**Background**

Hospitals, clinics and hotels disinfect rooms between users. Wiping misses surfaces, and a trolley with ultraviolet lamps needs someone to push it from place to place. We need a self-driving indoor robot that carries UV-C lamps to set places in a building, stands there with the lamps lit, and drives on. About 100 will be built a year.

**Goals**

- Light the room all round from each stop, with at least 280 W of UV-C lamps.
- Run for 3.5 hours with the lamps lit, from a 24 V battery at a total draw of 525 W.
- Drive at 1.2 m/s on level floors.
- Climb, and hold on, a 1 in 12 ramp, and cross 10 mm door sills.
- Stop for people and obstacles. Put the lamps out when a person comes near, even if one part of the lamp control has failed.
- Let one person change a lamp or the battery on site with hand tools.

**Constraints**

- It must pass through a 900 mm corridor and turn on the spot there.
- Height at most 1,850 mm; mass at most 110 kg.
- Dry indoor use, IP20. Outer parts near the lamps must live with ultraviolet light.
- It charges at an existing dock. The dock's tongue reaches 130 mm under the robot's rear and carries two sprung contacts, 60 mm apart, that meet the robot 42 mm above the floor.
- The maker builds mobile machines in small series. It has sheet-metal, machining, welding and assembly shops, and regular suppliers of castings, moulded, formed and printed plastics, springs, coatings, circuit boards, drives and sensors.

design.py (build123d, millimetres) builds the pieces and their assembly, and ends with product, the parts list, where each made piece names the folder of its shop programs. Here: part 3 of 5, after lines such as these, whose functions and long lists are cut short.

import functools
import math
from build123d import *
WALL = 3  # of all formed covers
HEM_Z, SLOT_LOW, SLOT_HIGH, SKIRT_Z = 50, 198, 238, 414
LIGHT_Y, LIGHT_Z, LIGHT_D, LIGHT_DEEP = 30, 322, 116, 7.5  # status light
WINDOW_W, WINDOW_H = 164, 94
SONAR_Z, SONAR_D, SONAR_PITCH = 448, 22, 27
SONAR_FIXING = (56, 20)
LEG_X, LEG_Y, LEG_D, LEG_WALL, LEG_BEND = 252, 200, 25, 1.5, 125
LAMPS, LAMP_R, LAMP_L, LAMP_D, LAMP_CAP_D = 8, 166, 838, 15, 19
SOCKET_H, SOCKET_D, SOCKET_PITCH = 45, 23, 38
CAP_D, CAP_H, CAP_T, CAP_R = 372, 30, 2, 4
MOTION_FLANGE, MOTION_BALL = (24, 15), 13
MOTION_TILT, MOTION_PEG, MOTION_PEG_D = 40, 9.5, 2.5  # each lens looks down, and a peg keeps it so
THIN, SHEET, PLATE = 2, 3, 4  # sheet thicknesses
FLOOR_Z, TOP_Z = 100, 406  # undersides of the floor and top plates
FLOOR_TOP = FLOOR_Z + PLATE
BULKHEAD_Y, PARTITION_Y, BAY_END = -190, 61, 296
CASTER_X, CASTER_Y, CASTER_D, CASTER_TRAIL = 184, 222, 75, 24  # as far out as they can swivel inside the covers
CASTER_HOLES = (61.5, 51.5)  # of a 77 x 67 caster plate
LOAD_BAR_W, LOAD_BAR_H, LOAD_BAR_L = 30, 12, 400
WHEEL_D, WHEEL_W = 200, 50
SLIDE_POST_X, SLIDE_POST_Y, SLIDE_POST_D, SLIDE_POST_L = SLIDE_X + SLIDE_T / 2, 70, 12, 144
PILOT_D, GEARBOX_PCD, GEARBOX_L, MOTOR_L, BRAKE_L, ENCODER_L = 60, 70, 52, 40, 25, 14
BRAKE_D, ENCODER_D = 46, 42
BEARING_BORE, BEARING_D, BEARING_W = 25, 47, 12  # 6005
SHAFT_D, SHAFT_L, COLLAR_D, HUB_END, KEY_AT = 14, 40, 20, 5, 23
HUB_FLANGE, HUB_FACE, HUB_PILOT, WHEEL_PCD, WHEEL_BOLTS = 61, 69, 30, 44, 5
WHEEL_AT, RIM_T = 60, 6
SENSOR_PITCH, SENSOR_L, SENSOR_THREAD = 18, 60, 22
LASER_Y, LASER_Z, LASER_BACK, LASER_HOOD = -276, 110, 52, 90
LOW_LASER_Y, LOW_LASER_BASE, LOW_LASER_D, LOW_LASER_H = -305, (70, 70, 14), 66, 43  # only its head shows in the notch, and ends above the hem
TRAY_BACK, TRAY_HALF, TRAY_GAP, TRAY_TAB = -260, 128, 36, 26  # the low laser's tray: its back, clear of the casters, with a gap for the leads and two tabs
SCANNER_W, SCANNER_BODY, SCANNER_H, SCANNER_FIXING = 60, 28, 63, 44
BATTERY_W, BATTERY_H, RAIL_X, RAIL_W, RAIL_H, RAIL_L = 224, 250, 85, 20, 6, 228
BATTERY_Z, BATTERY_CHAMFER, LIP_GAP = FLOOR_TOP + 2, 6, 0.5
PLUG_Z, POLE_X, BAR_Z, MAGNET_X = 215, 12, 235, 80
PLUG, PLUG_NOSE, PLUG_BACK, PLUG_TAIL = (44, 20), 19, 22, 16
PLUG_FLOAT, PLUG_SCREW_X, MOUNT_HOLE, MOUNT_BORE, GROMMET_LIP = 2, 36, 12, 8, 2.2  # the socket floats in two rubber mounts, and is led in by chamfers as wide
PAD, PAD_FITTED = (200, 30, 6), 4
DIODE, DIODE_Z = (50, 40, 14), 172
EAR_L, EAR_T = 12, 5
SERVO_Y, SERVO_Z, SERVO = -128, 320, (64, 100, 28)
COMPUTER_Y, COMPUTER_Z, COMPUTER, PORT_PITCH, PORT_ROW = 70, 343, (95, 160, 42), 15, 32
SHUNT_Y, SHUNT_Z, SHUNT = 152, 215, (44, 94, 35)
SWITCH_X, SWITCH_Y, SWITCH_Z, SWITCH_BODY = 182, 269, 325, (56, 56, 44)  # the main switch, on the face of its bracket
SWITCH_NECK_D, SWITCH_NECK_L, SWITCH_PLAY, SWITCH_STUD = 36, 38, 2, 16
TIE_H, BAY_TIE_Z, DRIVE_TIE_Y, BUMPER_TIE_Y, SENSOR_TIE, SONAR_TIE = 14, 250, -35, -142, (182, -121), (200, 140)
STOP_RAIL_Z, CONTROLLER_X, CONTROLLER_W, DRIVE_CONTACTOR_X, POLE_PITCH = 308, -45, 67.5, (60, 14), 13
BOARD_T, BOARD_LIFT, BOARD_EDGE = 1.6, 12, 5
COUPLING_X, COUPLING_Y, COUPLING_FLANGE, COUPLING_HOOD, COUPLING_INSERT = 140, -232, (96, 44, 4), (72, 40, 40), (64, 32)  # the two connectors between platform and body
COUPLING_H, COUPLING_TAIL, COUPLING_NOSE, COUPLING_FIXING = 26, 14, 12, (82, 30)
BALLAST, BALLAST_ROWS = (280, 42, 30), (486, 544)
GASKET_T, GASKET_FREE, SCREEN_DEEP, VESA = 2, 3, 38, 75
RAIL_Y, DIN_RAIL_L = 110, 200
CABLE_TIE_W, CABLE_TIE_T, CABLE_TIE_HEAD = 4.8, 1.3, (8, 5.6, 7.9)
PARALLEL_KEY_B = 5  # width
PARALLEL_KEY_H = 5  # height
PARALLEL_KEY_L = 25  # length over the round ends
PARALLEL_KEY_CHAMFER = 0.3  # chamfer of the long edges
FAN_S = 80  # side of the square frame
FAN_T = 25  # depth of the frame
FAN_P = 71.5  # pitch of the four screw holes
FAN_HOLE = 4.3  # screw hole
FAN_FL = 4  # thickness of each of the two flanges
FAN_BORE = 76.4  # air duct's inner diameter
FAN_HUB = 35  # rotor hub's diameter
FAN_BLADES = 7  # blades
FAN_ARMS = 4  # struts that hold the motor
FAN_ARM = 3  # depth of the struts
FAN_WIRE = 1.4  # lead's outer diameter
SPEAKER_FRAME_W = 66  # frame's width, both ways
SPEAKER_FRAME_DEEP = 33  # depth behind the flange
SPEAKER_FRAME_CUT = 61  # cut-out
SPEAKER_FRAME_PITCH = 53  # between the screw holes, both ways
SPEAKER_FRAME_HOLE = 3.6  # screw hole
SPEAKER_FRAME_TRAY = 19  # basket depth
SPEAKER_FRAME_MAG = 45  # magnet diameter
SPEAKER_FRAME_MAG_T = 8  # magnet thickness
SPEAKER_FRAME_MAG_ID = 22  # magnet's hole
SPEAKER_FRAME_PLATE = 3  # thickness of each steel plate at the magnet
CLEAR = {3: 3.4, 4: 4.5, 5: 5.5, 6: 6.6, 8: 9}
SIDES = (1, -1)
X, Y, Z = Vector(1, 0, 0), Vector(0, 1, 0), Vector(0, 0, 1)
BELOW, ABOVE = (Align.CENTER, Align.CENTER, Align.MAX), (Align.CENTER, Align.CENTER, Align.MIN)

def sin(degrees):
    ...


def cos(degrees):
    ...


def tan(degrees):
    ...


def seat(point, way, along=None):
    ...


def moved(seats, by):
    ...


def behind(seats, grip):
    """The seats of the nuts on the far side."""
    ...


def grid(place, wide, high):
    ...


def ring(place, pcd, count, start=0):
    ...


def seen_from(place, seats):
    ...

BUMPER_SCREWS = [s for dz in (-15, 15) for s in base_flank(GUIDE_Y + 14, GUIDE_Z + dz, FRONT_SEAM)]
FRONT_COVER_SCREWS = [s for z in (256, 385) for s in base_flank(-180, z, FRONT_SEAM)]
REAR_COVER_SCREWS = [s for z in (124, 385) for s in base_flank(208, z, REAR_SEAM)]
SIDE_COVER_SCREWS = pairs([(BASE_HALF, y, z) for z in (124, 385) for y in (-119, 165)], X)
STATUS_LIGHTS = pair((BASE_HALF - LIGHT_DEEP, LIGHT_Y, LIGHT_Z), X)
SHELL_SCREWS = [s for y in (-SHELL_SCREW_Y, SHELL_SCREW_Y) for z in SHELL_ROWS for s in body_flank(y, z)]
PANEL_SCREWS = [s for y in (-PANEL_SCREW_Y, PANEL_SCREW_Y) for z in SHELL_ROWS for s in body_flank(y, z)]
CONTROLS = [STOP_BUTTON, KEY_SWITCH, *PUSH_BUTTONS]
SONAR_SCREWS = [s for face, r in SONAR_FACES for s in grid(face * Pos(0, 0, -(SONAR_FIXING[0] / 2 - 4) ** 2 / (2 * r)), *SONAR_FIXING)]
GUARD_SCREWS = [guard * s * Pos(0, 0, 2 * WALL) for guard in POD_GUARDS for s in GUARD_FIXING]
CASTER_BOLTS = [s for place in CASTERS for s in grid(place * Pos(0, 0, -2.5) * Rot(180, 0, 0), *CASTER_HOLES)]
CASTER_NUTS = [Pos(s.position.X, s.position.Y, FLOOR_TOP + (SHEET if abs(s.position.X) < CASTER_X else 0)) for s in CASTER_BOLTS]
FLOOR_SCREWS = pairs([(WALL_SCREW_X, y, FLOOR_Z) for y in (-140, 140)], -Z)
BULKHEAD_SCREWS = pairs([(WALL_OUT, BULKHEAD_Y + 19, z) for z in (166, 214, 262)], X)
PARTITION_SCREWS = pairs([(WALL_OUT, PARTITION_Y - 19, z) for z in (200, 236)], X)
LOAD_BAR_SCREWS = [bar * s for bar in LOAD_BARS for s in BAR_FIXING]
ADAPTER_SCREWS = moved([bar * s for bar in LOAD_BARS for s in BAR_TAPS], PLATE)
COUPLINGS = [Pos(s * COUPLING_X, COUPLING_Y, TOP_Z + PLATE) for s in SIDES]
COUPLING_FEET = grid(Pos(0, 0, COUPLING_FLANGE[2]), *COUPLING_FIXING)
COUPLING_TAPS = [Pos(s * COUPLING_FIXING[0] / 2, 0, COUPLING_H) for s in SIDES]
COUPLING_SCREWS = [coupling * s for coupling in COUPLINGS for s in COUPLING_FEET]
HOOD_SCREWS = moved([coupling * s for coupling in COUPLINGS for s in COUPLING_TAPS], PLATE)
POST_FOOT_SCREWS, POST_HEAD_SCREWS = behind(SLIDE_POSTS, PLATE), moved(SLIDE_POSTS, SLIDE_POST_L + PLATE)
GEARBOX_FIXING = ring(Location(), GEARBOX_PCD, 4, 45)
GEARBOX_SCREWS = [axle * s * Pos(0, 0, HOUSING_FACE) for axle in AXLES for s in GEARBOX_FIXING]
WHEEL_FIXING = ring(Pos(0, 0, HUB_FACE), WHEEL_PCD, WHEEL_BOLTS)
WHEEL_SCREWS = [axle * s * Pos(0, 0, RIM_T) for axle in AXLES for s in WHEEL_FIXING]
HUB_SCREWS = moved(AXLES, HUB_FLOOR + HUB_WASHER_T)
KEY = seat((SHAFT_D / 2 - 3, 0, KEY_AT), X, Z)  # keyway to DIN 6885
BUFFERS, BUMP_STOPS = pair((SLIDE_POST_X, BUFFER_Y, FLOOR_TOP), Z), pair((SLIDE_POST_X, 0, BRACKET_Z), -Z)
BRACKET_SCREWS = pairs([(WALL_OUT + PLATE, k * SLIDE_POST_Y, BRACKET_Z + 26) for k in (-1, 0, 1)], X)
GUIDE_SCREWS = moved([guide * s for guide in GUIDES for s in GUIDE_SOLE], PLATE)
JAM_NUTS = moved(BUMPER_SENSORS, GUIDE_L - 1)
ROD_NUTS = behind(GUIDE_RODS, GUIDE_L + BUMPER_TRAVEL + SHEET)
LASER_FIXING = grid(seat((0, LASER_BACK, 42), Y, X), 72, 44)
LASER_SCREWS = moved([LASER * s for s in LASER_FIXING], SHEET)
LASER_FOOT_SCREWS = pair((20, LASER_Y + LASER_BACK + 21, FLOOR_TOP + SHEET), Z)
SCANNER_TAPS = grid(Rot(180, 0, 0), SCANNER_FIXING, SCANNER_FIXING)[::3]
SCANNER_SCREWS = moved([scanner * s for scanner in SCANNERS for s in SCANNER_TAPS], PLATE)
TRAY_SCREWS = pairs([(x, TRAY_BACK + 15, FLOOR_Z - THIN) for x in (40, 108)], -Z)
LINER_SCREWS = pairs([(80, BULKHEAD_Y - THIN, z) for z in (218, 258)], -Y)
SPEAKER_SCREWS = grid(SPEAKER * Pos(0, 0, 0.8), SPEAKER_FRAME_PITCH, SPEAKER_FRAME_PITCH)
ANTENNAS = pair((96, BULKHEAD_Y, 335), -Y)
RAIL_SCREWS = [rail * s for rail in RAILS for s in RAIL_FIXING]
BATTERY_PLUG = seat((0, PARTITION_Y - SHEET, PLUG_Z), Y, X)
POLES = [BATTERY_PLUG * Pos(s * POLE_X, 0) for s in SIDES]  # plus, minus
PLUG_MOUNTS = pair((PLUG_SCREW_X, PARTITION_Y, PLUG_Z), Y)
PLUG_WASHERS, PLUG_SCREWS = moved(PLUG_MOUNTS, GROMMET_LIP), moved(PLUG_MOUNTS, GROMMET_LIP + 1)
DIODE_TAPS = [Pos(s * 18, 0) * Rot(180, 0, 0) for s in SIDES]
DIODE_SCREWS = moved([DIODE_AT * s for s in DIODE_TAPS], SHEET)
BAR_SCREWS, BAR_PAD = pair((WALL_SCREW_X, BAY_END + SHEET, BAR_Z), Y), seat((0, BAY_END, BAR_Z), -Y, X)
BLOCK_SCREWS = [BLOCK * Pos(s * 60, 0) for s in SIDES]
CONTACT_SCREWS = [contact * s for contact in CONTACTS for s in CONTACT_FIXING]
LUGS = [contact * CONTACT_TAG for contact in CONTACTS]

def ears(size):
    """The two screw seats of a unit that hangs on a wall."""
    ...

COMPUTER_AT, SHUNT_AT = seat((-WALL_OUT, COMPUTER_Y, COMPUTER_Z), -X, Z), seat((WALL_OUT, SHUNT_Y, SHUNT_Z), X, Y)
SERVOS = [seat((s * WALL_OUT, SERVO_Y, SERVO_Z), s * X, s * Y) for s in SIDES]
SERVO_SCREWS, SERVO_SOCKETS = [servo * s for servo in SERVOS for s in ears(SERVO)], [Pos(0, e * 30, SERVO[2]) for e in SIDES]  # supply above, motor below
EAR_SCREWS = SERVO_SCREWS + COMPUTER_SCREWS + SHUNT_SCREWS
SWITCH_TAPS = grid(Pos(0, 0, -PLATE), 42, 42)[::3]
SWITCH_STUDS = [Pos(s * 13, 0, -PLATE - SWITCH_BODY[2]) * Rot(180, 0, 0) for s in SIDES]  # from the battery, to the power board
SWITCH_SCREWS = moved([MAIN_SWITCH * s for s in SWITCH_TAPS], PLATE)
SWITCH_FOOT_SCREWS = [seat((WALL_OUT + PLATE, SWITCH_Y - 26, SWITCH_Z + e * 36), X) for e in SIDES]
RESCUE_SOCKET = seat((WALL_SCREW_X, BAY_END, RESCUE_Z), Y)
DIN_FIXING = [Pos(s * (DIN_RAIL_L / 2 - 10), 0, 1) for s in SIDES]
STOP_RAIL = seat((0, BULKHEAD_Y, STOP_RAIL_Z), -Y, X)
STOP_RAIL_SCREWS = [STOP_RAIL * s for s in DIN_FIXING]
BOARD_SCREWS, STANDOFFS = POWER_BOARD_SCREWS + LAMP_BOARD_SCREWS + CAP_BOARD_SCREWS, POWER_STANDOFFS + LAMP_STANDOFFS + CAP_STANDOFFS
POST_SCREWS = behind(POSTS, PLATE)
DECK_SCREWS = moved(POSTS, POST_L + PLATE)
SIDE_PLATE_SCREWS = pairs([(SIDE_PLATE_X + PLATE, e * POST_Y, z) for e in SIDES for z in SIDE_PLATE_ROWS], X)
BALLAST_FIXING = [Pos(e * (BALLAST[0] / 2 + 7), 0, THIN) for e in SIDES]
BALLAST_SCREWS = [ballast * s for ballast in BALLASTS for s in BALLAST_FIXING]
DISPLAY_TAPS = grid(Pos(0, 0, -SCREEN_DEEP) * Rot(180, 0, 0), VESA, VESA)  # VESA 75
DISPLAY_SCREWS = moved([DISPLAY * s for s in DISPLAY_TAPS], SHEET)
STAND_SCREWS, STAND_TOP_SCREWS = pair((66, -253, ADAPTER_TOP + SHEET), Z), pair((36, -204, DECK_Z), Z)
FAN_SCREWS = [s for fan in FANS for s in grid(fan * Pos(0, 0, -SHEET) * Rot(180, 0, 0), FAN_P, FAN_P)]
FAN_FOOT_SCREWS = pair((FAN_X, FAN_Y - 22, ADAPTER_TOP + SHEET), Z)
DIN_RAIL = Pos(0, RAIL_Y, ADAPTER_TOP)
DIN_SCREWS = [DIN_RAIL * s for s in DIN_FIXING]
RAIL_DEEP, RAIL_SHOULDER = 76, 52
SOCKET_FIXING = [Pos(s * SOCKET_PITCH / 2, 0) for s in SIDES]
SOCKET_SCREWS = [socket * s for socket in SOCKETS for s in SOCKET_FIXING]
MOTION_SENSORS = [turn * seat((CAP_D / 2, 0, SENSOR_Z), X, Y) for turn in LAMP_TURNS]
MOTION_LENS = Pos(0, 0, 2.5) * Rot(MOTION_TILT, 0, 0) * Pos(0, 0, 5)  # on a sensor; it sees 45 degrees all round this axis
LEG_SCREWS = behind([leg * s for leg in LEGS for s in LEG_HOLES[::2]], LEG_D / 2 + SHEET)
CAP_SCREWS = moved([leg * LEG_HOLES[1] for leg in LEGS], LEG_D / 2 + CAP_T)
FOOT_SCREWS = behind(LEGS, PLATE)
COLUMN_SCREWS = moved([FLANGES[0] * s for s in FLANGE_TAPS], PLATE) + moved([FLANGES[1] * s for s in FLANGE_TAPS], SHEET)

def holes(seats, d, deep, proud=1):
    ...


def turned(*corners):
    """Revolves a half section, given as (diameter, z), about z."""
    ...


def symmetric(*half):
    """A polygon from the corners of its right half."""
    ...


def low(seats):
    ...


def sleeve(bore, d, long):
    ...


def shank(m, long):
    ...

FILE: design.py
SLIDE_POST_ENDS, SLIDE_POST_TAP = [Rot(180, 0, 0), Pos(0, 0, SLIDE_POST_L)], 15


def make_slide_post():
    d = SLIDE_POST_D - 0.03
    with BuildPart() as post:
        turned((0, 0), (d - 1, 0), (d, 0.5), (d, SLIDE_POST_L - 0.5), (d - 1, SLIDE_POST_L), (0, SLIDE_POST_L))
        holes(SLIDE_POST_ENDS, 6, SLIDE_POST_TAP)
    return post.part


def make_outer_ring():
    """With the balls, cage and seals as one ring"""
    return sleeve(32.2, BEARING_D, BEARING_W)


def make_shaft_circlip():
    with BuildPart() as clip:
        with BuildSketch():
            with Locations((0, 0.6)):
                Circle(14.35)
            with Locations((0, -13)):
                RectangleRounded(12, 5, 1.5)
            Circle(23.9 / 2, mode=Mode.SUBTRACT)
            Rectangle(4.2, 20, align=(Align.CENTER, Align.MAX), mode=Mode.SUBTRACT)
            with Locations((-4, -13.4), (4, -13.4)):
                Circle(1, mode=Mode.SUBTRACT)
        extrude(amount=1.2)
    return clip.part


def make_bore_circlip():
    with BuildPart() as clip:
        with BuildSketch():
            Circle(49.5 / 2)
            with Locations((0, -0.9)):
                Circle(21.2, mode=Mode.SUBTRACT)
            with Locations((-6.6, -20.2), (6.6, -20.2)):
                Circle(2.9)
                Circle(1.25, mode=Mode.SUBTRACT)
            Rectangle(7.3, 30, align=(Align.CENTER, Align.MAX), mode=Mode.SUBTRACT)
        extrude(amount=1.75)
    return clip.part


def buffer(d, high, m, stud_l):
    with BuildPart() as rubber:
        turned(*shank(m, stud_l), (m, 0), (d, 0), (d, high - 1), (d - 2, high), (0, high))
    return rubber.part


def grommet(hole, t, wall=4):
    bore, lip = hole - 2 * wall, hole + 2 * wall
    with BuildPart() as rubber:
        turned((bore, GROMMET_LIP), (lip - 2, GROMMET_LIP), (lip, 0), (hole, 0), (hole, -t), (lip, -t), (lip - 2, -t - GROMMET_LIP), (bore, -t - GROMMET_LIP))
    return rubber.part


def make_tie_mount():
    """With its tie, not yet drawn tight."""
    with BuildPart() as mount:
        case((19, 19, 2), 2)
        case((10, 10, 5.6), 1)
        with BuildSketch(Plane.XZ):
            with Locations((0, TIE_H)):
                Circle(9.2)
                Circle(8, mode=Mode.SUBTRACT)
        extrude(amount=1.8, both=True)
    return mount.part


def make_cable_tie():
    """Drawn tight round a guard leg, its head behind it and its tail cut off."""
    with BuildPart() as tie:
        Cylinder(LEG_D / 2 + CABLE_TIE_T, CABLE_TIE_W)
        with Locations((0, LEG_D / 2, 0)):
            Box(*CABLE_TIE_HEAD, align=(Align.CENTER, Align.MIN, Align.CENTER))
        Cylinder(LEG_D / 2, CABLE_TIE_W, mode=Mode.SUBTRACT)
    return tie.part


# ================================================================ bought: running gear
MOTOR_AT = -GEARBOX_L
BRAKE_AT = MOTOR_AT - MOTOR_L
ENCODER_AT = BRAKE_AT - BRAKE_L
CARRIER_T = 24


def make_gearbox():
    with BuildPart() as case:
        turned((30, 3), (PILOT_D - 1, 3), (PILOT_D - 0.02, 2.5), (PILOT_D - 0.02, 0), (80, 0), (80, MOTOR_AT + 8), (90, MOTOR_AT + 6), (90, MOTOR_AT), (14, MOTOR_AT), (14, -18 - CARRIER_T),
               (56, -18 - CARRIER_T), (56, -16), (COLLAR_D + 0.1, -16), (COLLAR_D + 0.1, 1), (30, 1))  # the lip seal lies in the pilot
        holes(GEARBOX_FIXING, 6, 13)
    return case.part


def make_gearbox_output():
    """The planet carrier with its keyed shaft."""
    with BuildPart() as carrier:
        turned((13, -17 - CARRIER_T), (55, -17 - CARRIER_T), (55, -17), (COLLAR_D, -17), (COLLAR_D, HUB_END), (SHAFT_D - 0.01, HUB_END), (SHAFT_D - 0.01, SHAFT_L - 0.5), (SHAFT_D - 1, SHAFT_L),
               (0, SHAFT_L), (0, -24), (13, -24))
        with BuildSketch(KEY):
            SlotOverall(PARALLEL_KEY_L, PARALLEL_KEY_B)
        extrude(amount=PARALLEL_KEY_H, mode=Mode.SUBTRACT)
        holes([Pos(0, 0, SHAFT_L)], 6, 16)
    return carrier.part


def make_motor_stator():
    with BuildPart() as case:
        turned((8.1, MOTOR_AT), (90, MOTOR_AT), (90, BRAKE_AT + 2), (86, BRAKE_AT), (8.1, BRAKE_AT), (8.1, BRAKE_AT + 8), (49, BRAKE_AT + 8), (49, MOTOR_AT - 8), (8.1, MOTOR_AT - 8))
        with Locations(*ring(Pos(0, 0, BRAKE_AT), 76, 4, 45)):
            Cylinder(3.5, 4, align=BELOW)  # heads of the tie screws
    return case.part


def make_motor_rotor():
    """Magnets, shaft and sun pinion."""
    with BuildPart() as rotor:
        turned((0, -25), (12, -25), (12, MOTOR_AT + 1), (8, MOTOR_AT + 1), (8, MOTOR_AT - 9), (48, MOTOR_AT - 9), (48, BRAKE_AT + 9), (8, BRAKE_AT + 9), (8, ENCODER_AT - 10), (0, ENCODER_AT - 10))
    return rotor.part


def make_brake_coil():
    with BuildPart() as coil:
        turned((15, BRAKE_AT - 5.1), (BRAKE_D, BRAKE_AT - 5.1), (BRAKE_D, ENCODER_AT), (15, ENCODER_AT))
        with Locations(*ring(Pos(0, 0, BRAKE_AT), BRAKE_D - 6, 3, 90)):
            Cylinder(2.25, BRAKE_L, align=BELOW)  # sleeves and screws
    return coil.part


def make_brake_disc():
    with BuildPart() as disc:
        turned((8, BRAKE_AT - 0.1), (BRAKE_D - 13, BRAKE_AT - 0.1), (BRAKE_D - 13, BRAKE_AT - 5), (14, BRAKE_AT - 5), (14, BRAKE_AT - 10), (8, BRAKE_AT - 10))
    return disc.part


def make_encoder():
    with BuildPart() as case:
        turned((9, ENCODER_AT), (ENCODER_D, ENCODER_AT), (ENCODER_D, ENCODER_AT - ENCODER_L + 1), (ENCODER_D - 2, ENCODER_AT - ENCODER_L), (0, ENCODER_AT - ENCODER_L), (0, ENCODER_AT - 11), (34, ENCODER_AT - 11),
               (34, ENCODER_AT - 3), (9, ENCODER_AT - 3))
    return case.part


def make_encoder_disc():
    with BuildPart() as disc:
        turned((8, ENCODER_AT - 4), (14, ENCODER_AT - 4), (14, ENCODER_AT - 8), (32, ENCODER_AT - 8), (32, ENCODER_AT - 9), (8, ENCODER_AT - 9))
    return disc.part


RIM_D = 140


def make_rim():
    inner, outer = WHEEL_AT - WHEEL_W / 2 + 2, WHEEL_AT + WHEEL_W / 2 - 2
    with BuildPart() as rim:
        turned((HUB_PILOT, HUB_FACE), (RIM_D - 8, HUB_FACE), (RIM_D - 8, inner), (RIM_D, inner), (RIM_D, outer), (RIM_D - 8, outer), (RIM_D - 14, HUB_FACE + RIM_T), (HUB_PILOT, HUB_FACE + RIM_T))
        holes(moved(WHEEL_FIXING, RIM_T), CLEAR[6], RIM_T + 1)
        holes(ring(Pos(0, 0, HUB_FACE + RIM_T), 94, WHEEL_BOLTS, 36), 24, RIM_T + 1)
    return rim.part


def make_tyre():
    with BuildPart() as tyre:
        with BuildSketch(Plane.XZ) as section:
            with Locations(((WHEEL_D + RIM_D) / 4, WHEEL_AT)):
                Rectangle((WHEEL_D - RIM_D) / 2, WHEEL_W)
            fillet(section.vertices().group_by(Axis.X)[-1], 12)
        revolve(axis=Axis.Z)
    return tyre.part

CASTER_AXLE = seat((0, CASTER_TRAIL, CASTER_D / 2 - FLOOR_Z), X)


def make_caster_plate():
    with BuildPart() as plate:
        with BuildSketch():
            RectangleRounded(77, 67, 6)
        extrude(amount=-2.5)
        turned((0, -2.5), (46, -2.5), (46, -6.5), (10, -6.5), (10, -14.1), (15, -14.1), (11, -16.5), (0, -16.5))  # upper race and king pin
        holes(grid(Location(), *CASTER_HOLES), 8.2, 4)
    return plate.part


def make_caster_fork():
    with BuildPart() as fork:
        with BuildSketch(Plane.YZ):
            with Locations((CASTER_TRAIL, CASTER_D / 2 - FLOOR_Z)):
                Circle(10)
            with Locations((0, -16)):
                Rectangle(50, 9)
            make_hull()
        extrude(amount=18.5, both=True)
        with Locations((0, 0, -14)):
            Box(32, 120, 80, align=BELOW, mode=Mode.SUBTRACT)
        turned((10.2, -11.5), (50, -11.5), (46, -6.55), (10.2, -6.55))  # lower race
        holes([Pos(0, 0, -11)], 10.2, 4)
        with Locations(CASTER_AXLE):
            Cylinder(4, 40)  # riveted axle
    return fork.part


def make_caster_wheel():
    with BuildPart() as wheel:
        r = CASTER_D
        turned((8.2, -15.8), (18, -15.8), (18, -6), (r - 24, -6), (r - 20, -12.5), (r - 6, -12.5), (r, -8), (r, 8), (r - 6, 12.5), (r - 20, 12.5), (r - 24, 6), (18, 6), (18, 15.8), (8.2, 15.8))
    return wheel.part


# ================================================================ bought: sensors and electrics
def case(size, radius=3, down=False):
    with BuildSketch() as plan:
        RectangleRounded(size[0], size[1], radius)
    extrude(plan.sketch, -size[2] if down else size[2])


def sockets(seats, wide=12, high=8, proud=4):
    """Keyed sockets that stand out of a unit's face."""
    with Locations(*seats):
        Box(wide, high, proud, align=ABOVE)


def make_laser_body():
    with BuildPart() as laser:
        case((102, 2 * LASER_BACK, SLOT_LOW - 6 - LASER_Z), 12)
        holes(LASER_FIXING, 5, 9)
        sockets([seat((51, 10, 40), X, Y)], 16, 16, 6)
    return laser.part


def make_laser_hood():
    base = SLOT_LOW - 6 - LASER_Z
    with BuildPart() as hood:
        turned((0, base), (LASER_HOOD - 10, base), (LASER_HOOD - 10, base + 8), (LASER_HOOD, base + 50), (LASER_HOOD, base + 60), (LASER_HOOD - 4, base + 62), (0, base + 62))
    return hood.part


def make_scanner():
    with BuildPart() as scanner:
        case((SCANNER_W, SCANNER_W, SCANNER_BODY), 6)
        turned((0, SCANNER_BODY), (48, SCANNER_BODY), (48, SCANNER_BODY + 14), (44, SCANNER_H - 6), (46, SCANNER_H - 6), (46, SCANNER_H - 1), (44, SCANNER_H), (0, SCANNER_H))
        holes(SCANNER_TAPS, 3, 8)
        sockets([seat((SCANNER_W / 2, 0, 14), X, Y)], 12, 12, 6)
    return scanner.part


def make_low_laser():
    """A flat scanner that hangs head down; its window lies between the base and the cap's ring."""
    base, d, end = LOW_LASER_BASE[2], LOW_LASER_D, LOW_LASER_H
    with BuildPart() as scanner:
        case(LOW_LASER_BASE, 6)
        turned((0, base), (d, base), (d, base + 4), (d - 4, base + 6), (d - 8, end - 5), (d, end - 4), (d, end - 1), (d - 2, end), (0, end))
        holes(SCANNER_TAPS, 3, 8)
        sockets([seat((LOW_LASER_BASE[0] / 2, 0, base / 2), X, Y)], 14, 10, 6)
    return scanner.part


SONAR_POSTS = grid(Location(), *SONAR_FIXING)


def make_sonar():
    with BuildPart() as sonar:
        with BuildSketch(Plane.XY.offset(-6)):
            RectangleRounded(SONAR_FIXING[0] + 8, SONAR_FIXING[1] + 8, 3)
        extrude(amount=-12)
        with Locations(*SONAR_POSTS):
            Cylinder(3, 6, align=BELOW)
        with Locations(*[Pos(s * SONAR_PITCH / 2, 0, -6) for s in SIDES]):
            Cylinder(SONAR_D / 2, 9.5, align=ABOVE)
        holes([Pos(s * SONAR_PITCH / 2, 0, 3.5) for s in SIDES], SONAR_D - 5, 1)
        holes(SONAR_POSTS, 3, 9)
        sockets([Pos(0, 0, -18) * Rot(180, 0, 0)])
    return sonar.part


def make_bumper_sensor():
    with BuildPart() as sensor:
        turned((0, 0), (7, 0), (8, 0.5), (8, SENSOR_L - 0.5), (7, SENSOR_L), (0, SENSOR_L))
    return sensor.part


def make_motion_sensor():
    with BuildPart() as sensor:
        with Locations((0, 0, 2.5)):
            Sphere(MOTION_BALL / 2, -20, align=None)
        split(bisect_by=Plane(MOTION_LENS), keep=Keep.BOTTOM)
        with BuildSketch():
            SlotOverall(*MOTION_FLANGE)
        extrude(amount=1.5)
        Cylinder(6, 20, align=BELOW)
        with Locations((MOTION_PEG, 0)):
            Cylinder(MOTION_PEG_D / 2, CAP_T, align=BELOW)
    return sensor.part


def make_battery():
    long = BAY_END + SHEET - PARTITION_Y
    with BuildPart() as pack:
        with BuildSketch(Plane.XZ.offset(-PARTITION_Y)):
            with Locations((0, BATTERY_Z)):
                RectangleRounded(BATTERY_W, BATTERY_H, 10, align=(Align.CENTER, Align.MIN))
            with Locations(*[(s * RAIL_X, FLOOR_TOP) for s in SIDES]):
                Rectangle(RAIL_W + 1, 2 * RAIL_H, mode=Mode.SUBTRACT)
        extrude(amount=-long)
        split(bisect_by=Plane((0, PARTITION_Y + BATTERY_CHAMFER, BATTERY_Z + BATTERY_H), X, (0, -1, 1)), keep=Keep.BOTTOM)  # leads it under the lip
        with Locations((0, BAY_END + SHEET, BAR_Z)):
            Box(BATTERY_W, 2 * (SHEET + PAD_FITTED), 44, mode=Mode.SUBTRACT)
        with BuildSketch(Plane(BATTERY_PLUG * Pos(0, 0, SHEET))) as pocket:
            Rectangle(PLUG[0] + 1, PLUG[1] + 1)
        extrude(pocket.sketch, PLUG_NOSE + 1 - SHEET, mode=Mode.SUBTRACT)
        with BuildSketch(Plane(BATTERY_PLUG * Pos(0, 0, SHEET))) as mouth:
            Rectangle(PLUG[0] + 1 + 2 * PLUG_FLOAT, PLUG[1] + 1 + 2 * PLUG_FLOAT)
        extrude(mouth.sketch, PLUG_FLOAT, taper=45, mode=Mode.SUBTRACT)
        holes(behind(PLUG_MOUNTS, 0), 21, 8)
        holes(behind(POLES, -PLUG_NOSE - 1), 9, 10)
        holes(behind(POLES, -PLUG_NOSE - 9), 12, 2, proud=0)
        with Locations((0, BAY_END + SHEET, BAR_Z + 60)):  # handle
            Box(120, 32, 16, align=(Align.CENTER, Align.MIN, Align.CENTER))
            Box(100, 23, 16, align=(Align.CENTER, Align.MIN, Align.CENTER), mode=Mode.SUBTRACT)
    return pack.part


def make_battery_terminal():
    with BuildPart() as pin:
        turned((0, 5), (4, 5), (6, 6), (6, PLUG_NOSE + 1), (9, PLUG_NOSE + 1), (9, PLUG_NOSE + 9), (12, PLUG_NOSE + 9), (12, PLUG_NOSE + 11), (0, PLUG_NOSE + 11))
    return pin.part


PLUG_SLEEVES, PLUG_W = seen_from(BATTERY_PLUG, PLUG_WASHERS), 2 * PLUG_SCREW_X + 20


def make_battery_socket():
    """Its two threaded sleeves stand through the rubber mounts, and the screws seat on them."""
    with BuildPart() as socket:
        with BuildSketch(Plane.XY.offset(-GROMMET_LIP)):
            RectangleRounded(PLUG_W, 30, 3)
        extrude(amount=GROMMET_LIP - PLUG_BACK)
        with BuildSketch(Plane.XY.offset(-GROMMET_LIP)):
            RectangleRounded(*PLUG, 3)
        extrude(amount=PLUG_NOSE + GROMMET_LIP)
        chamfer(socket.faces().sort_by(Axis.Z)[-1].edges(), PLUG_FLOAT)
        with Locations(*PLUG_SLEEVES):
            Cylinder(MOUNT_BORE / 2, SHEET + 2 * GROMMET_LIP, align=BELOW)
        holes(PLUG_SLEEVES, 5, 11)
        holes(seen_from(BATTERY_PLUG, moved(POLES, PLUG_NOSE)), 9, PLUG_NOSE + PLUG_BACK + 1)
        holes(seen_from(BATTERY_PLUG, behind(POLES, PLUG_BACK)), 13, PLUG_BACK - 4)
        holes(seen_from(BATTERY_PLUG, moved(POLES, -4)), 15, 2, proud=0)
    return socket.part


def make_socket_contact():
    with BuildPart() as contact:
        turned((0, -PLUG_TAIL), (13, -PLUG_TAIL), (13, -6), (15, -6), (15, -4), (9, -4), (9, PLUG_NOSE - 1), (7, PLUG_NOSE - 1), (6, PLUG_NOSE - 2), (6, 3), (0, 3))
    return contact.part


def make_charge_diode():
    with BuildPart() as module:
        case(DIODE)
        holes(DIODE_TAPS, 3, 9)
    return module.part


def make_lug():
    with BuildPart() as lug:
        with BuildSketch():
            Circle(4.5)
            Rectangle(10, 6, align=(Align.MIN, Align.CENTER))
            Circle(2.15, mode=Mode.SUBTRACT)
        extrude(amount=1)
        with Locations(seat((8, 0, 3), X)):
            Cylinder(2.8, 8, align=ABOVE)
    return lug.part


def wall_unit(size):
    case(size)
    case((size[0] - 24, size[1] + 2 * EAR_L, EAR_T))
    holes(ears(size), CLEAR[4], EAR_T + 1)


COMPUTER_PORTS = [Pos(e * PORT_ROW, PORT_PITCH * (k - 4.5), COMPUTER[2]) for e in SIDES for k in range(10)]  # the upper row, then the lower, each from the front


def make_computer():
    with BuildPart() as computer:
        wall_unit(COMPUTER)
        with Locations((0, 0, COMPUTER[2])):
            with GridLocations(0, 10, 1, 15):
                Box(2 * PORT_ROW - 20, 6, 12, mode=Mode.SUBTRACT)  # cooling fins
        sockets(COMPUTER_PORTS, 14, 12, 2)
    return computer.part


def make_servo_drive():
    with BuildPart() as drive:
        wall_unit(SERVO)
        sockets(SERVO_SOCKETS, 56, 12)
    return drive.part


SHUNT_SOCKET = Pos(0, 30, SHUNT[2])


def make_shunt_regulator():
    with BuildPart() as regulator:
        wall_unit(SHUNT)
        sockets([SHUNT_SOCKET], 16, 12)
    return regulator.part


def make_main_switch():
    with BuildPart() as switch:
        with BuildSketch(Plane.XY.offset(-PLATE)):
            RectangleRounded(*SWITCH_BODY[:2], 4)
        extrude(amount=-SWITCH_BODY[2])
        with Locations((0, 0, -PLATE)):
            Cylinder(SWITCH_NECK_D / 2, PLATE + SWITCH_NECK_L, align=ABOVE)
        with BuildSketch(Plane.XY.offset(SWITCH_NECK_L)):
            SlotOverall(SWITCH_NECK_D - 2, 11, rotation=90)
        extrude(amount=15)
        holes([seat((6, 0, SWITCH_NECK_L + 8), X)], 7, 13)  # for a padlock
        holes(SWITCH_TAPS, 4, 9)
        with Locations(*SWITCH_STUDS):
            Cylinder(4, SWITCH_STUD, align=ABOVE)
    return switch.part


def make_rescue_socket():
    with BuildPart() as socket:
        turned((0, -16), (12, -16), (12, 0), (16, 0), (16, 3), (14, 3), (14, 13), (10, 13), (10, 6), (0, 6))
    return socket.part


COUPLING_PINS = [Pos(15 * (k // 2 - 1.5), 7 * (-1) ** k) for k in range(8)]  # one module for each lead


def make_payload_socket():
    with BuildPart() as socket:
        case(COUPLING_FLANGE)
        case((*COUPLING_HOOD[:2], COUPLING_H))
        case((COUPLING_FLANGE[0], 12, COUPLING_H))
        case((*COUPLING_INSERT, COUPLING_TAIL), down=True)
        with BuildSketch(Plane.XY.offset(COUPLING_H)):
            RectangleRounded(*COUPLING_INSERT, 3)
        extrude(amount=-COUPLING_NOSE, mode=Mode.SUBTRACT)
        holes(COUPLING_FEET, CLEAR[4], COUPLING_FLANGE[2] + 1)
        holes(COUPLING_TAPS, 4, 9)
    return socket.part


def make_payload_plug():
    with BuildPart() as hood:
        case((COUPLING_INSERT[0] - 0.4, COUPLING_INSERT[1] - 0.4, COUPLING_NOSE - 0.5), down=True)
        chamfer(hood.faces().sort_by(Axis.Z)[0].edges(), 1)
        case(COUPLING_HOOD)
        case((COUPLING_FLANGE[0], 12, PLATE))
        holes(moved(COUPLING_TAPS, PLATE - COUPLING_H), CLEAR[4], PLATE + 1)
    return hood.part


def make_antenna():
    with BuildPart() as antenna:
        turned((0, -10), (6, -10), (6, 0), (12, 0), (12, 10), (9, 14), (8, 62), (5, 65), (0, 65))
    return antenna.part


def make_status_light():
    with BuildPart() as light:
        turned((0, -16), (22, -16), (22, 0), (LIGHT_D, 0), (LIGHT_D, 3), (LIGHT_D - 8, 6), (LIGHT_D - 30, 6), (LIGHT_D - 32, 5), (0, 5))
    return light.part


def make_display():
    with BuildPart() as display:
        case((WINDOW_W + 14, WINDOW_H + 14, 10), 6, down=True)
        case((150, 92, SCREEN_DEEP), 6, down=True)
        holes(DISPLAY_TAPS, 4, 9)
        sockets([Pos(0, 0, -SCREEN_DEEP) * Rot(180, 0, 0)], 30, 12)
    return display.part


def make_display_glass():
    """7 inch, 154 x 86 lit."""
    with BuildPart() as glass:
        case((WINDOW_W - 3, WINDOW_H - 3, GASKET_T + 2))
    return glass.part


def make_ballast():
    with BuildPart() as ballast:
        case(BALLAST)
        case((BALLAST[0] + 28, BALLAST[1] - 12, THIN))
        holes(BALLAST_FIXING, CLEAR[4], THIN + 1)
        sockets([Pos(x, 0, BALLAST[2]) for x in (-100, 0, 100)], 40, 14)
    return ballast.part


def make_din_rail():
    """35 x 7.5 to IEC 60715."""
    with BuildPart() as rail:
        with BuildSketch(Plane.YZ):
            symmetric((13.5, 0), (13.5, 6.5), (17.5, 6.5), (17.5, 7.5), (12.5, 7.5), (12.5, 1))
        extrude(amount=DIN_RAIL_L / 2, both=True)
        holes(DIN_FIXING, CLEAR[4], 2)
    return rail.part


def rail_unit(wide, deep, shoulder, high):
    """A unit that clips on the 35 mm rail, with its terminals on its shoulders."""
    with BuildPart() as unit:
        with BuildSketch(Plane.YZ):
            symmetric((17.5, 7.5), (17.5, 6.5), (16, 6.5), (16, 3), (deep / 2, 3), (deep / 2, shoulder), (20, shoulder), (20, high))
        extrude(amount=wide / 2, both=True)
    return unit.part


def make_stop_body():
    with BuildPart() as body:
        turned((0, -13), (22, -13), (22, 0), (29.5, 0), (29.5, 10), (27.5, 11), (18.3, 11), (18.3, 5), (0, 5))
    return body.part


def make_stop_head():
    with BuildPart() as head:
        turned((0, 10), (18, 10), (18, 20), (40, 20), (40, 39), (0, 39))
        fillet(head.edges().group_by(Axis.Z)[-1], 9.5)
    return head.part


def make_stop_contacts():
    with BuildPart() as block:
        with Locations((0, 0, -13)):
            Box(29.5, 29.5, 6, align=BELOW)
            Box(20, 38, 34, align=BELOW)
    return block.part


def make_key_switch():
    with BuildPart() as switch:
        turned((0, -45), (20, -45), (20, -16), (22, -16), (22, 0), (36, 0), (36, 3), (29.5, 5), (29.5, 14), (27, 16), (14, 16), (14, 18), (0, 18))
        with Locations((0, 0, 18)):
            Box(2, 8, 10, mode=Mode.SUBTRACT)
    return switch.part


def make_push_button():
    with BuildPart() as button:
        turned((0, -37), (14, -37), (14, -30), (20, -30), (20, -16), (22, -16), (22, 0), (25, 0), (25, 1.2), (23, 2.2), (18, 2.2), (18, 1), (17, 1), (17, 2.5), (0, 2.5))
    return button.part


LAMP_PINS = grid(Location(), 6.35, 7.9)  # G10q to IEC 60061


def make_lamp_socket():
    """Its flange lies under the deck, drawn up by two screws from above."""
    with BuildPart() as socket:
        turned((0, -16), (SOCKET_D, -16), (SOCKET_D, SOCKET_H + 8), (LAMP_CAP_D + 0.4, SOCKET_H + 8), (LAMP_CAP_D + 0.4, SOCKET_H), (0, SOCKET_H))
        with BuildSketch(Plane.XY.offset(-PLATE)):
            SlotOverall(SOCKET_PITCH + 14, SOCKET_D + 3)
        extrude(amount=-8)
        holes(moved(SOCKET_FIXING, -PLATE), 4, 9)
        holes(moved(LAMP_PINS, SOCKET_H), 2.4, 9)
    return socket.part


def make_lamp():
    with BuildPart() as lamp:
        turned((0, 0), (LAMP_CAP_D, 0), (LAMP_CAP_D, 18), (LAMP_D, 18), (LAMP_D, LAMP_L - 18), (LAMP_CAP_D, LAMP_L - 18), (LAMP_CAP_D, LAMP_L - 1), (LAMP_CAP_D - 2, LAMP_L), (0, LAMP_L))
        with Locations(*LAMP_PINS):
            Cylinder(1.2, 7.5, align=BELOW)
    return lamp.part


# ================================================================ bought: catalogue units
def make_parallel_key_key():
    with BuildPart() as key:
        with BuildSketch():
            SlotOverall(PARALLEL_KEY_L, PARALLEL_KEY_B)
        extrude(amount=PARALLEL_KEY_H)
        chamfer(key.faces().sort_by(Axis.Z)[0].edges() + key.faces().sort_by(Axis.Z)[-1].edges(), PARALLEL_KEY_CHAMFER)
    return key.part


def make_fan_frame():
    with BuildPart() as frame:
        with BuildSketch(Plane.XY, Plane.XY.offset(FAN_T - FAN_FL)):
            RectangleRounded(FAN_S, FAN_S, (FAN_S - FAN_P) * 0.42)
        extrude(amount=FAN_FL)
        with Locations((0, 0, FAN_T / 2)):
            Cylinder(FAN_S / 2 - 0.2, FAN_T)
            Cylinder(FAN_BORE / 2, FAN_T, mode=Mode.SUBTRACT)
        with Locations((0, 0, FAN_ARM / 2)):
            Cylinder(FAN_HUB / 2, FAN_ARM)  # motor's base, with the circuit board inside
        reach = (FAN_BORE + 1 - FAN_HUB) / 2 + 1
        for k in range(FAN_ARMS):
            with Locations(Location((0, 0, 0), (0, 0, 360 / FAN_ARMS * k - 90)) * Location((FAN_HUB / 2 - 1 + reach / 2, 0, FAN_ARM / 2))):
                Box(reach, 2 * FAN_WIRE + 1.4, FAN_ARM)
        with Locations(*[(x, y, FAN_T / 2) for x in (-FAN_P / 2, FAN_P / 2) for y in (-FAN_P / 2, FAN_P / 2)]):
            Cylinder(FAN_HOLE / 2, FAN_T, mode=Mode.SUBTRACT)
        with Locations((0, -FAN_HUB / 2 + 1 - FAN_S / 2, FAN_WIRE / 2)):
            Box(2 * FAN_WIRE + 0.1, FAN_S, FAN_WIRE + 0.1, mode=Mode.SUBTRACT)  # the leads' channel, out through the flange
    return frame.part


def make_fan_rotor():
    low, high = FAN_ARM + 0.4, FAN_T - 0.5
    tall, tip = high - low - 0.8, FAN_BORE / 2 - 0.012 * FAN_S - 0.1
    with BuildPart() as blade:
        for r, lean in ((FAN_HUB / 2 - 0.6, 48), (tip + 2, 28)):
            c, s = math.cos(math.radians(lean)), math.sin(math.radians(lean))
            half = tall / s / 2 * 0.94
            with BuildSketch(Plane((r, 0, (low + high) / 2), (0, c, s), (1, 0, 0))):
                with BuildLine():
                    ThreePointArc((-half, 0), (0, half * 0.14 + 0.5 + FAN_S / 150), (half, 0))
                    ThreePointArc((half, 0), (0, half * 0.14), (-half, 0))
                make_face()
        loft()
        with Locations((0, 0, (low + high) / 2)):
            Cylinder(tip, high - low, mode=Mode.INTERSECT)
    with BuildPart() as rotor:
        with Locations((0, 0, (low + high) / 2)):
            Cylinder(FAN_HUB / 2, high - low)
        fillet(rotor.edges().group_by(Axis.Z)[-1], FAN_HUB * 0.04)
        for k in range(FAN_BLADES):
            add(blade.part.rotate(Axis.Z, 360 / FAN_BLADES * k))
    return rotor.part


def make_fan_leads():
    start, end = -FAN_HUB / 2 + 0.9, -FAN_S / 2 - 12  # the first 12 mm of about 300
    with BuildPart() as leads:
        with Locations(*[Location((x, (start + end) / 2, FAN_WIRE / 2), (90, 0, 0)) for x in (-FAN_WIRE / 2, FAN_WIRE / 2)]):
            Cylinder(FAN_WIRE / 2 - 0.02, start - end)
    return leads.part


def make_speaker_frame_frame():
    a, b = SPEAKER_FRAME_CUT / 2 - 1.5, min(SPEAKER_FRAME_MAG / 2 + 3, SPEAKER_FRAME_CUT / 2 - 2)
    with BuildPart() as frame:
        with BuildSketch(Plane.XZ):  # 0.8 mm sheet, pressed to a bowl
            with BuildLine():
                Polyline((0, -SPEAKER_FRAME_TRAY), (b, -SPEAKER_FRAME_TRAY), (a + 0.9, 0), (a + 0.9, 0.8), (a, 0.8), (b - 0.9, -SPEAKER_FRAME_TRAY + 0.8), (0, -SPEAKER_FRAME_TRAY + 0.8), close=True)
            make_face()
        revolve(axis=Axis.Z)
        with PolarLocations((a + b) / 2, 4):
            with Locations((0, 0, -SPEAKER_FRAME_TRAY * 0.48)):
                Box(12, SPEAKER_FRAME_CUT * 0.42, SPEAKER_FRAME_TRAY * 0.5, mode=Mode.SUBTRACT)  # windows behind the cone
        with BuildSketch():
            with BuildSketch(mode=Mode.PRIVATE) as rounds:
                Circle(SPEAKER_FRAME_W / 2)
                with GridLocations(SPEAKER_FRAME_PITCH, SPEAKER_FRAME_PITCH, 2, 2):
                    Circle(SPEAKER_FRAME_HOLE)
            make_hull(rounds.sketch.edges())
            Circle(a, mode=Mode.SUBTRACT)
            with GridLocations(SPEAKER_FRAME_PITCH, SPEAKER_FRAME_PITCH, 2, 2):
                Circle(SPEAKER_FRAME_HOLE / 2, mode=Mode.SUBTRACT)
        extrude(amount=0.8)
        with Locations((0, 0, -SPEAKER_FRAME_TRAY), (0, 0, -SPEAKER_FRAME_TRAY - SPEAKER_FRAME_PLATE - SPEAKER_FRAME_MAG_T)):
            Cylinder(SPEAKER_FRAME_MAG / 2 - 1, SPEAKER_FRAME_PLATE, align=(Align.CENTER, Align.CENTER, Align.MAX))
        with Locations((0, 0, -SPEAKER_FRAME_TRAY)):
            Cylinder(SPEAKER_FRAME_MAG_ID / 2 - 2, SPEAKER_FRAME_DEEP - SPEAKER_FRAME_TRAY, align=(Align.CENTER, Align.CENTER, Align.MAX))  # the pole
    return frame.part


def make_speaker_frame_magnet():
    with BuildPart() as magnet:
        with Locations((0, 0, -SPEAKER_FRAME_TRAY - SPEAKER_FRAME_PLATE)):
            Cylinder(SPEAKER_FRAME_MAG / 2, SPEAKER_FRAME_MAG_T, align=(Align.CENTER, Align.CENTER, Align.MAX))
            Cylinder(SPEAKER_FRAME_MAG_ID / 2, SPEAKER_FRAME_MAG_T, align=(Align.CENTER, Align.CENTER, Align.MAX), mode=Mode.SUBTRACT)
        chamfer(magnet.edges().filter_by(GeomType.CIRCLE), 0.5)
    return magnet.part


def make_speaker_frame_cone():
    a, c, low, roll = SPEAKER_FRAME_CUT / 2 - 1.5, SPEAKER_FRAME_MAG_ID / 2 - 1.4, -SPEAKER_FRAME_TRAY + 2.5, 0.08 * SPEAKER_FRAME_W
    with BuildPart() as cone:
        with BuildSketch(Plane.XZ):  # edge, half-round roll, cone and dust cap: one curve drawn twice, 0.4 mm apart
            with BuildLine():
                for z in (0.8, 1.2):
                    Line((a + 1.5, z), (a - 0.5, z))
                    ThreePointArc((a - 0.5, z), (a - 0.5 - roll / 2, z + 0.35 * roll), (a - 0.5 - roll, z))
                    Line((a - 0.5 - roll, z), (c, low + z))
                    ThreePointArc((c, low + z), (c / 2, low + z + 0.26 * c), (0, low + z + 0.35 * c))
                Line((a + 1.5, 0.8), (a + 1.5, 1.2))
                Line((0, low + 0.35 * c + 0.8), (0, low + 0.35 * c + 1.2))
            make_face()
        revolve(axis=Axis.Z)
        with BuildSketch(Plane.XY.offset(0.8)):  # the card ring that holds the edge down
            Circle(SPEAKER_FRAME_W / 2 - 0.5)
            Circle(a + 0.5, mode=Mode.SUBTRACT)
            with GridLocations(SPEAKER_FRAME_PITCH, SPEAKER_FRAME_PITCH, 2, 2):
                Circle(SPEAKER_FRAME_HOLE, mode=Mode.SUBTRACT)
        extrude(amount=1.2)
    return cone.part


def make_speaker_frame_terminals():
    inner = SPEAKER_FRAME_MAG / 2 - 0.9
    long = min(SPEAKER_FRAME_CUT / 2 - 0.8, SPEAKER_FRAME_MAG / 2 + 8) - inner  # so that the tags pass the cut-out
    with BuildPart() as terminals:
        with Locations((0, -inner, -SPEAKER_FRAME_TRAY)):
            Box(10, 2.8, 1, align=(Align.CENTER, Align.MAX, Align.MAX))  # fibre board under the bowl's floor
        with Locations((-3, -inner, -SPEAKER_FRAME_TRAY - 1), (3, -inner, -SPEAKER_FRAME_TRAY - 1)):
            Box(2.4, long, 0.5, align=(Align.CENTER, Align.MAX, Align.MAX))
    return terminals.part


# ================================================================ where the fasteners go
BULKHEAD_NUTS, PARTITION_NUTS = behind(BULKHEAD_SCREWS, 2 * SHEET), behind(PARTITION_SCREWS, 2 * SHEET)
EAR_NUTS, STOP_RAIL_NUTS, BUMP_NUTS = behind(EAR_SCREWS, EAR_T + SHEET), behind(STOP_RAIL_SCREWS, SHEET + 1), behind(BUMP_STOPS, PLATE)
WALL_NUTS = behind(BAR_SCREWS, 2 * SHEET) + behind(BRACKET_SCREWS + SWITCH_FOOT_SCREWS, PLATE + SHEET)
FLANGE_NUTS = behind(FLOOR_SCREWS, PLATE + SHEET) + behind(LOAD_BAR_SCREWS, LOAD_BAR_H + PLATE + SHEET)
LINER_NUTS, CEILING_NUTS, BUMPER_NUTS = behind(LINER_SCREWS, THIN + SHEET), behind(low(FRONT_COVER_SCREWS), WALL + THIN), behind(BUMPER_SCREWS, WALL + SHEET)
LASER_NUTS, BUFFER_NUTS = behind(LASER_FOOT_SCREWS, SHEET + PLATE), behind(BUFFERS, PLATE)
CONTROL_NUTS, LIGHT_NUTS = behind(CONTROLS, WALL), behind(STATUS_LIGHTS, WALL)
SENSOR_NUTS, ANTENNA_NUTS = behind(MOTION_SENSORS, CAP_T + 0.18), behind(ANTENNAS, SHEET)  # the cap's rim is curved
RESCUE_NUTS = behind([RESCUE_SOCKET], SHEET)
LUG_SCREWS, LUG_NUTS, STAND_NUTS = behind(LUGS, SHEET), moved(LUGS, 1), behind(STAND_TOP_SCREWS, PLATE + SHEET)
FASTENERS = {
    "Screw M3x6": BOARD_SCREWS + SPEAKER_SCREWS,
    "Screw M3x10": SCANNER_SCREWS,
    "Screw M4x6": BALLAST_SCREWS + DIN_SCREWS + TRAY_SCREWS,
    "Screw M4x10": BUMPER_SCREWS + FRONT_COVER_SCREWS + REAR_COVER_SCREWS + SIDE_COVER_SCREWS + SHELL_SCREWS + PANEL_SCREWS + LINER_SCREWS + EAR_SCREWS + DISPLAY_SCREWS + STAND_SCREWS
                   + FAN_FOOT_SCREWS + STOP_RAIL_SCREWS + SOCKET_SCREWS + COUPLING_SCREWS + HOOD_SCREWS + SWITCH_SCREWS,
    "Fan screw": FAN_SCREWS,
    "Screw M5x10": BULKHEAD_SCREWS + PARTITION_SCREWS + SWITCH_FOOT_SCREWS + BRACKET_SCREWS + BAR_SCREWS + LASER_FOOT_SCREWS + LASER_SCREWS + PLUG_SCREWS,
    "Screw M5x16": GUIDE_SCREWS + POST_SCREWS + SIDE_PLATE_SCREWS,
    "Screw M5x20": LEG_SCREWS + CAP_SCREWS,
    "Screw M6x12": FLOOR_SCREWS + WHEEL_SCREWS + COLUMN_SCREWS,
    "Screw M6x16": ADAPTER_SCREWS + POST_FOOT_SCREWS + POST_HEAD_SCREWS,
    "Screw M8x20": CASTER_BOLTS + FOOT_SCREWS,
    "Hub screw": HUB_SCREWS,
    "Gearbox screw": GEARBOX_SCREWS,
    "Sunk screw M3x10": SONAR_SCREWS + DIODE_SCREWS,
    "Sunk screw M4x12": RAIL_SCREWS + CONTACT_SCREWS + LUG_SCREWS + STAND_TOP_SCREWS,
    "Sunk screw M5x16": DECK_SCREWS,
    "Sunk screw M6x25": LOAD_BAR_SCREWS,
    "Sunk screw M6x60": BLOCK_SCREWS,
    "Large washer": PLUG_WASHERS,
    "Tapping screw": GUARD_SCREWS,
    "Clinch nut M4": LINER_NUTS + CEILING_NUTS + BUMPER_NUTS + STAND_NUTS + EAR_NUTS + STOP_RAIL_NUTS,
    "Clinch nut M5": BULKHEAD_NUTS + PARTITION_NUTS + WALL_NUTS + LASER_NUTS,
    "Clinch nut M6": FLANGE_NUTS + BUFFER_NUTS,
    "Standoff": STANDOFFS,
    "Lock nut M4": LUG_NUTS,
    "Lock nut M6": ROD_NUTS,
    "Lock nut M8": CASTER_NUTS + BUMP_NUTS,
    "Antenna nut": ANTENNA_NUTS,
    "Panel nut M8": JAM_NUTS,
    "Panel nut M12": SENSOR_NUTS + RESCUE_NUTS,
    "Panel nut M22": CONTROL_NUTS + LIGHT_NUTS,
}


# ================================================================ wiring
def lead(d, finish, *corners):
    """A cable on the frame through these corners, each rounded to more than three diameters."""
    points = [Vector(p) for p in corners]
    through = [("frame", points[0], (points[1] - points[0]).normalized())]
    for a, b, c in zip(points, points[1:], points[2:]):
        into, out = (b - a).normalized(), (c - b).normalized()
        back = max(3.3 * d * tan(into.get_angle(out) / 2), d)
        through += [("frame", b - into * back, into), ("frame", b + out * back, out)]
    through.append(("frame", points[-1], (points[-1] - points[-2]).normalized()))
    return {"d": d, "finish": finish, "through": [[body, tuple(p), tuple(way)] for body, p, way in through]}


def loop(d, finish, body, start, *corners, by=()):
    """A cable that hangs free from a sliding drive, by way of its bow if it has one, to the first of these corners."""
    return {"d": d, "finish": finish, "through": [[body, start, (0, -0.6, 0.8)], *by, *lead(d, finish, *corners)["through"]]}


def out_of(place, *by):
    """The points at these distances along a seat's axis."""
    return [(place * Pos(0, 0, distance)).position for distance in by]


def plug(board_at, plugs, name, rise, dx=0, dy=0):
    return out_of(board_at * Pos(plugs[name][0] + dx, plugs[name][1] + dy, BOARD_T), 0, rise)


def port(k, dz=0):
    """Into a socket of the computer. The further back the socket, the further out its lead runs."""
    return out_of(COMPUTER_AT * COMPUTER_PORTS[k] * Pos(dz, 0), 18 + 5 * (k % 10), 2)

def terminal(x, e, rise, dx=0, rail=DIN_RAIL):
    """On a shoulder of a unit on a rail."""
    return out_of(rail * Pos(x + dx, e * 29, RAIL_SHOULDER), 0, rise)


def pole(x, k, e, rise, pitch=POLE_PITCH):
    """In the top (1) or the bottom (-1) of a unit on the stop rail."""
    return out_of(STOP_RAIL * seat((x + k * pitch, e * RAIL_DEEP / 2, 28 + 12 * k), e * Y), 0, rise)


def safe_terminal(column, row):
    """Down into one of the safety controller's 6 x 3 terminals, counted from the left and from the bulkhead."""
    return pole(CONTROLLER_X + 11 * (column - 2.5), row - 1, 1, 18 + 8 * row, 0)[::-1]


def safe_input(column, row, back):
    """The same from the bay, over the bulkhead from so far behind it."""
    above, end = safe_terminal(column, row)
    return [Vector(above.X, BULKHEAD_Y + back, above.Z), above, end]


def safe_riser(column, row):
    """The same from low in the bay."""
    corners = safe_input(column, row, 22 + 10 * row)
    return [Vector(corners[0].X, corners[0].Y, 325), *corners]


def to_servo(s, e, dy, out):
    """Into a drive's upper (1) or lower (-1) socket, from so far outside it."""
    return out_of(SERVOS[SIDES.index(s)] * SERVO_SOCKETS[SIDES.index(e)] * Pos(s * dy, 0, 4), out, 0)


def through_wall(s, way, hour, inner, outer, r=11):
    """Outward through a wall's grommet, from x = inner to outer, at this hour of the clock; 12 is up and 3 astern."""
    return [Vector(s * x, way[0] + r * sin(30 * hour), way[1] + r * cos(30 * hour)) for x in (inner, outer)]


def to_port(way, hour, inner, k, dz=0):
    """From the bay through the left wall into a socket of the computer."""
    corners = port(k, dz)
    return [*through_wall(-1, way, hour, inner, -corners[0].X), *corners]


def to_coupling(s, k, drop):
    """Up into a payload socket, from so far below it."""
    return out_of(COUPLINGS[SIDES.index(s)] * COUPLING_PINS[k], -COUPLING_TAIL - drop, -COUPLING_TAIL)


def from_coupling(s, k, rise):
    """Up out of the same module of its plug."""
    return out_of(COUPLINGS[SIDES.index(s)] * COUPLING_PINS[k] * Pos(0, 0, COUPLING_H + COUPLING_HOOD[2]), 0, rise)


def from_low_laser(x):
    """Out through the gap in its tray, and back under the floor to the drive bay."""
    socket, under = FLOOR_Z - LOW_LASER_BASE[2] / 2, FLOOR_Z - TIE_H
    return [(x, LOW_LASER_Y + LOW_LASER_BASE[0] / 2 + 6, socket), (x, TRAY_BACK + 20, socket), (x, TRAY_BACK + 56, under), (x, -40, under)]


def along_side(start, s, k, drop):
    """Forward from this corner outside a wall, and into a payload socket."""
    below, end = to_coupling(s, k, drop)
    return [Vector(start.X, below.Y, below.Z), below, end]


RED, BLACK_LEAD, GREY, WHITE_LEAD, YELLOW, BLUE = [f"{colour} rubber" for colour in ("red", "black", "grey", "white", "yellow", "blue")]
POWER_MODULES = {"on button": 0, "lamp control": 3, "plus": 6, "minus": 5}  # of the right payload connector
SIGNAL_MODULES = {"left laser": 0, "right laser": 1, "screen": 3, "off button": 2, "link": 5, "stop button": 4, "release button": 6, "interlock": 7}  # of the left one
